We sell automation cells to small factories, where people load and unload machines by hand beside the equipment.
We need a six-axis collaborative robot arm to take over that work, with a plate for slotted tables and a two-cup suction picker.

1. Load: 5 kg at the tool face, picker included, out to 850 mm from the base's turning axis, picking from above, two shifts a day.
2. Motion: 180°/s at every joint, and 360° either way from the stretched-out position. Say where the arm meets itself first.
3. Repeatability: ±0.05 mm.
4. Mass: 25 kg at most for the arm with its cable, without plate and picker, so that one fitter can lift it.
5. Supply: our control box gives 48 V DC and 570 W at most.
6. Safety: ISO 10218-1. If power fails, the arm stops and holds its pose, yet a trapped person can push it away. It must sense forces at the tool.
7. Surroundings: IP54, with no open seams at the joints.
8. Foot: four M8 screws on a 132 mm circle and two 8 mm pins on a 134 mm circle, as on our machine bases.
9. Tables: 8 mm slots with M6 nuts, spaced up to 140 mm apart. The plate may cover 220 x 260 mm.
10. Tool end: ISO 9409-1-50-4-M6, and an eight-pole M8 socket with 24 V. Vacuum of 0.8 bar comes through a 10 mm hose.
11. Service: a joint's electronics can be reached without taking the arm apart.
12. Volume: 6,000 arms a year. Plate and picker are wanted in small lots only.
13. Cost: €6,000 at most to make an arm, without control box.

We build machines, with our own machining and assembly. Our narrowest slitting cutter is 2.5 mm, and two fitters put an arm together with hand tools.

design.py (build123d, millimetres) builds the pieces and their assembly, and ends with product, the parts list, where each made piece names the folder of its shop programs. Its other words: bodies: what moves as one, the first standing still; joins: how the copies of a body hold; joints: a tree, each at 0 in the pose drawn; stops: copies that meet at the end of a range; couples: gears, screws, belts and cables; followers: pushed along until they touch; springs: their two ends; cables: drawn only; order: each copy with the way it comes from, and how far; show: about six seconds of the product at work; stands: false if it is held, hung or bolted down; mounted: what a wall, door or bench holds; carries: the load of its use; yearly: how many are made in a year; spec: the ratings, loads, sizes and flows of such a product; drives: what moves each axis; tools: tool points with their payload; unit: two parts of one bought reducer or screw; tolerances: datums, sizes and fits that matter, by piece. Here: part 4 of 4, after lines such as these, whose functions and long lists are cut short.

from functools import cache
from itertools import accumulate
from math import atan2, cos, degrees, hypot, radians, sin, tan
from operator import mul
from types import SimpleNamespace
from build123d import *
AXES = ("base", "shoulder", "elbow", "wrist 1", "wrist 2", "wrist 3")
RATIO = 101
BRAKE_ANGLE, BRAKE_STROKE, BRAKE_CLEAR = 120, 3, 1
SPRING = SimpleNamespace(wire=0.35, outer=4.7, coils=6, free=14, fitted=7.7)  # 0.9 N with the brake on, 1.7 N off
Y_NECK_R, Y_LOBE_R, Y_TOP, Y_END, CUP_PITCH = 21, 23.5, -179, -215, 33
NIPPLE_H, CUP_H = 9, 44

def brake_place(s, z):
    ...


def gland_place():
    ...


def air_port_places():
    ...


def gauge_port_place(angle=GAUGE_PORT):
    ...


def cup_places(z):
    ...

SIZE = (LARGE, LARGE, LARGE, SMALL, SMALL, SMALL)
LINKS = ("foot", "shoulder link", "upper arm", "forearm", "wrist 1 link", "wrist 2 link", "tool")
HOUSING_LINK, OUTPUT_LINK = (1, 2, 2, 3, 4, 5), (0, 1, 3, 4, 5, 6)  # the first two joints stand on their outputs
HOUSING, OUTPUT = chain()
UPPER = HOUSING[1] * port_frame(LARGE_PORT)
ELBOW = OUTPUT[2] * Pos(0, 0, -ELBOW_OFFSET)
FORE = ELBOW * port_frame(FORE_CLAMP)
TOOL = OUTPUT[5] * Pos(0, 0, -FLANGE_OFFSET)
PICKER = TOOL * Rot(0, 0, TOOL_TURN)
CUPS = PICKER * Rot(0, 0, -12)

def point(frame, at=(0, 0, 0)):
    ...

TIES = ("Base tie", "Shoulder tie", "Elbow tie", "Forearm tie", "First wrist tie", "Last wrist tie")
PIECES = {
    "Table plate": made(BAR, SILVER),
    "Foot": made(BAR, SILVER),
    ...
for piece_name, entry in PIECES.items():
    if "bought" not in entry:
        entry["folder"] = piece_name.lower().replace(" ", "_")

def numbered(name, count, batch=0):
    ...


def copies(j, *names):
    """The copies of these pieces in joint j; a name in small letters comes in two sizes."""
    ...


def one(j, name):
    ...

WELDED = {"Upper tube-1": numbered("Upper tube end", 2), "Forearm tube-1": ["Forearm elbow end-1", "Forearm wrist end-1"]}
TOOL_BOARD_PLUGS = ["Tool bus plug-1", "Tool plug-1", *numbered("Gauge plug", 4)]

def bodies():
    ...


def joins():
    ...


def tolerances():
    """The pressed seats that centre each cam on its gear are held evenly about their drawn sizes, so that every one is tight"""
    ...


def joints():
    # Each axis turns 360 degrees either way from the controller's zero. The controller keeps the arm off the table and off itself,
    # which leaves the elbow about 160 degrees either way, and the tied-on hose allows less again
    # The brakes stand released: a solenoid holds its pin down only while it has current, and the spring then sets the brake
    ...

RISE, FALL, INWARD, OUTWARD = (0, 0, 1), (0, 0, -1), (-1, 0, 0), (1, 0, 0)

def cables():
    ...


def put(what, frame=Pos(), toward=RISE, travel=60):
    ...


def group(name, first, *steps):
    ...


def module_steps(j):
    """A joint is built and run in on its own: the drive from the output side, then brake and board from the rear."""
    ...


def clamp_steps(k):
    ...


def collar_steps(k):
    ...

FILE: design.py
def order():
    below = lambda *what: put(list(what), TOOL, FALL)
    above = lambda *what: put(list(what), TOOL, RISE)
    steps = [
        {"put": numbered("Slot nut", 4)}, put(["Table plate-1"]), put(numbered("Foot pin", 2) + numbered("Table washer", 4)), put(numbered("Table screw", 4)),
        group("floor", "Foot floor-1", put(numbered("Terminal standoff", 2)), put(["Base connector-1", "Earth lug-1"]), put(numbered("Terminal screw", 3))),
        group("wired foot", "Foot-1", put(["Cable gland-1"], gland_place()), put(["@floor"], toward=FALL), put(numbered("Floor screw", 3), toward=FALL)),
        put(["@wired foot"]), put(numbered("Foot screw", 4), travel=120),
        *(step for j in range(6) for step in module_steps(j)),
        *(group(f"welded {tube}", tube, put([near], frame, FALL), put([far], frame)) for (tube, (near, far)), frame in zip(WELDED.items(), (UPPER, FORE))),
        put(["@base joint"]), *clamp_steps(0),
        put(["@shoulder joint"], HOUSING[1]), *clamp_steps(1),
        put(["@welded Upper tube-1"], UPPER), *clamp_steps(2),
        put(["@elbow joint"], UPPER), *clamp_steps(3),
        put(["Elbow piece-1"], ELBOW, FALL), *clamp_steps(4),
        put(["@welded Forearm tube-1"], FORE), *clamp_steps(5),
        put(["@wrist 1 joint"], FORE), *collar_steps(0),
        put(["@wrist 2 joint"], HOUSING[3], FALL), *collar_steps(1),
        put(["@wrist 3 joint"], HOUSING[4], FALL), *collar_steps(2),
        group("sensor", "Sensor body-1", above(*numbered("Strain gauge", 4))),
        group("flange", "Tool flange-1", above("Flange seal-1", *numbered("Sensor hub pin", 2))),
        group("tool electronics", "Tool board-1", above(*TOOL_BOARD_PLUGS)),
        group("tool end", "Tool housing-1", above("Sensor rim pin-1"), above("@sensor"), above(*numbered("Sensor rim screw", 6)), below("@flange"), above(*numbered("Sensor hub screw", 4)),
              above(*numbered("Tool spacer", 3)), put(["Tool socket-1"], TOOL, OUTWARD), above("@tool electronics"), above(*numbered("Tool board screw", 3))),
        below("@tool end"), *collar_steps(3)]
    for j in range(6):
        steps += [put(copies(j, name), HOUSING[j]) for name in ("cap", "cap screw")]
    return steps + [
        below("Adapter pin-1"), below("Tool adapter-1"), below(*numbered("Adapter screw", 4)), below("Manifold-1"), below(*numbered("Manifold screw", 4)),
        *(put([fitting], PICKER * place) for fitting, place in zip(("Hose fitting-1", "Port plug-1", "Gauge port plug-1"), [*air_port_places(), gauge_port_place()])),
        group("pipe", "Suction pipe-1", above("Pipe seal-1"), below("Pipe seal-2")), group("union", "Union-1", below("Union seal-1")),
        below("@pipe"), below("@union"), group("Y piece", "Y neck-1", below("Y bowl-1")), below("@Y piece"),
        below(*numbered("Cup nipple", 2)), below(*numbered("Suction cup", 2)),
        *({"put": [f"{name}-1"], "in_place": "tied"} for name in TIES)]


def move(seconds, *angles):
    return {"move": dict(zip(AXES, angles)), "seconds": seconds}


product = {
    "name": "Six-axis collaborative robot arm with suction tool",
    "yearly": 6000,
    "pieces": PIECES,
    "bodies": bodies(),
    "joins": joins(),
    "tolerances": tolerances(),
    "joints": joints(),
    "stops": [{"joint": f"{axis} brake", "at": at, "between": copies(j, "Solenoid plunger", "Solenoid coil")} for j, axis in enumerate(AXES) for at in (0, BRAKE_STROKE)],
    "followers": [{"joint": f"{axis} pin", "between": copies(j, "Brake pin", "Solenoid plunger"), "toward": 1} for j, axis in enumerate(AXES)],
    "springs": [{"copy": one(j, "Brake spring"), "from": [LINKS[HOUSING_LINK[j]], point(HOUSING[j] * brake_place(s, s.pin_seat))],
                 "to": [f"{AXES[j]} brake pin", point(HOUSING[j] * brake_place(s, s.pin_seat + SPRING.fitted))]} for j, s in enumerate(SIZE)],
    "couples": [{"follows": f"{axis} motor", "drive": axis, "ratio": -RATIO if j < 2 else RATIO, "between": copies(j, "wave generator", "flexspline" if j < 2 else "rigid spline"), "unit": True}
                for j, axis in enumerate(AXES)],
    # The large motors' air gap, 60 across and 17 long, gives their 1.4 Nm with 15 kPa, which a shut housing bears for long.
    # Rated: 1.4 Nm through 101:1 at 80 %; the wrists' 0.3 Nm motors would give 24 Nm, but their gears bear 14 on average. Peak: the controller's limit.
    "drives": [{"joint": axis, "by": copies(j, "stator", "rotor"), "rated": SIZE[j].rated, "peak": SIZE[j].peak, "speed": 180, "brake": True} for j, axis in enumerate(AXES)],
    "tools": [{"on": "Tool flange-1", "at": point(TOOL), "payload_kg": 5}],
    # 48 V, limited to 12 A in the control box: main cable, base connector, then the red and black pair from board to board, AWG 16 up to the elbow.
    #   There a 6.3 A fuse feeds the wrists (AWG 20) and the tool board, which has a 1 A fuse. The cable's earth core ends on the foot's floor.
    #   Each drive has its bulk capacitors and a 54 V suppressor, and all else on the rail bears 100 V. The control box takes up the energy of braking;
    #   above 56 V a drive stops feeding back and brakes in its motor's windings.
    # The stop button on the pendant brakes the motors and then cuts this rail in the control box; the solenoids let go and all six brake pins rise.
    # Two processors in each joint read both encoders and the currents and compare them; either one can shut off the bridge and let the brake pin rise.
    # 12 V, 0.3 A: a converter on each drive board, behind a 1 A fuse, for the gate drivers of bridge and brake, and the next rail.
    # Brakes: red and black leads, on 48 V behind the same fuse, over two switches in series with 12 V on their gates.
    #   A pulse of 0.1 s and 0.5 A pulls the solenoid in, and chopping at 20 % holds it with 0.1 A. A pin catches at full speed.
    # 5 V, 0.15 A: a converter on each board, for the motor encoder (on the board) and the next rail.
    # 3.3 V, 0.08 A: a regulator on each board, for processors, bus transceiver and output encoder (grey lead), or for the gauges (white leads).
    # Motors: the three-phase bridge on the joint's own board, with a shunt and a two-way amplifier in each phase; yellow, green and blue leads.
    #   At 0.155 Nm/A rms: 9 A (12 A at peak torque) large, 1.1 A (2.3 A) small, and 40 V peak between leads at 180 degrees a second.
    # Data: RS-485 on the white and black pair, with 120 ohm on the tool board, and 120 ohm and the idle bias in the control box.
    #   The bus wires have 0.05 strands. In each joint they twist between two P-clips with 2 of slack, so that no plug takes twist or pull.
    # 24 V, 0.6 A: a converter on the tool board, for the M8 socket; a 24-bit converter reads the eight gauge bridges.
    "cables": cables(),
    "order": order(),
    "show": [move(1, 0, 40, 10, 46, 0, 0), move(0.8, 0, 15, -15, -4, 0, 0), move(1, 55, 25, -20, 1, 30, -45), move(1, 100, 48, 2, 46, 0, -90),
             move(0.7, 100, 20, -10, 6, 0, -90), move(1.5, 0, 0, 0, 0, 0, 0), {"move": {f"{axis} brake": BRAKE_STROKE for axis in AXES}, "seconds": 0.3}],
    "carries": [{"on": ["Tool flange-1"], "newtons": 49}],
    "stands": False,
    "mounted": ["Table plate-1", *numbered("Slot nut", 4)],  # the lips of the table's slots are clamped between them
    "spec": {
        "grams": 20600 + 2500 + 600,  # the arm with its cable; table plate and suction tool are estimates
        "volts": 48, "watts": 570, "ip": 54,
        "loads": [{"joint": axis, "newton_metres": s.peak} for axis, s in zip(AXES, SIZE)],
        "mates": [["Tool flange-1", "PCD 50"], ["Foot-1", "PCD 132"]],
        # the 0.8 bar are a vacuum, from an ejector beside the robot; the two cups then hold about 96 N
        "flows": [{"of": "air", "bar": 0.8, "in": point(CUPS * p, (0, 0, CUP_H - 3)), "out": point(PICKER * air_port_places()[0], (0, 0, 8)), "bore": 6} for p in cup_places(Y_END - NIPPLE_H)],
    },
}
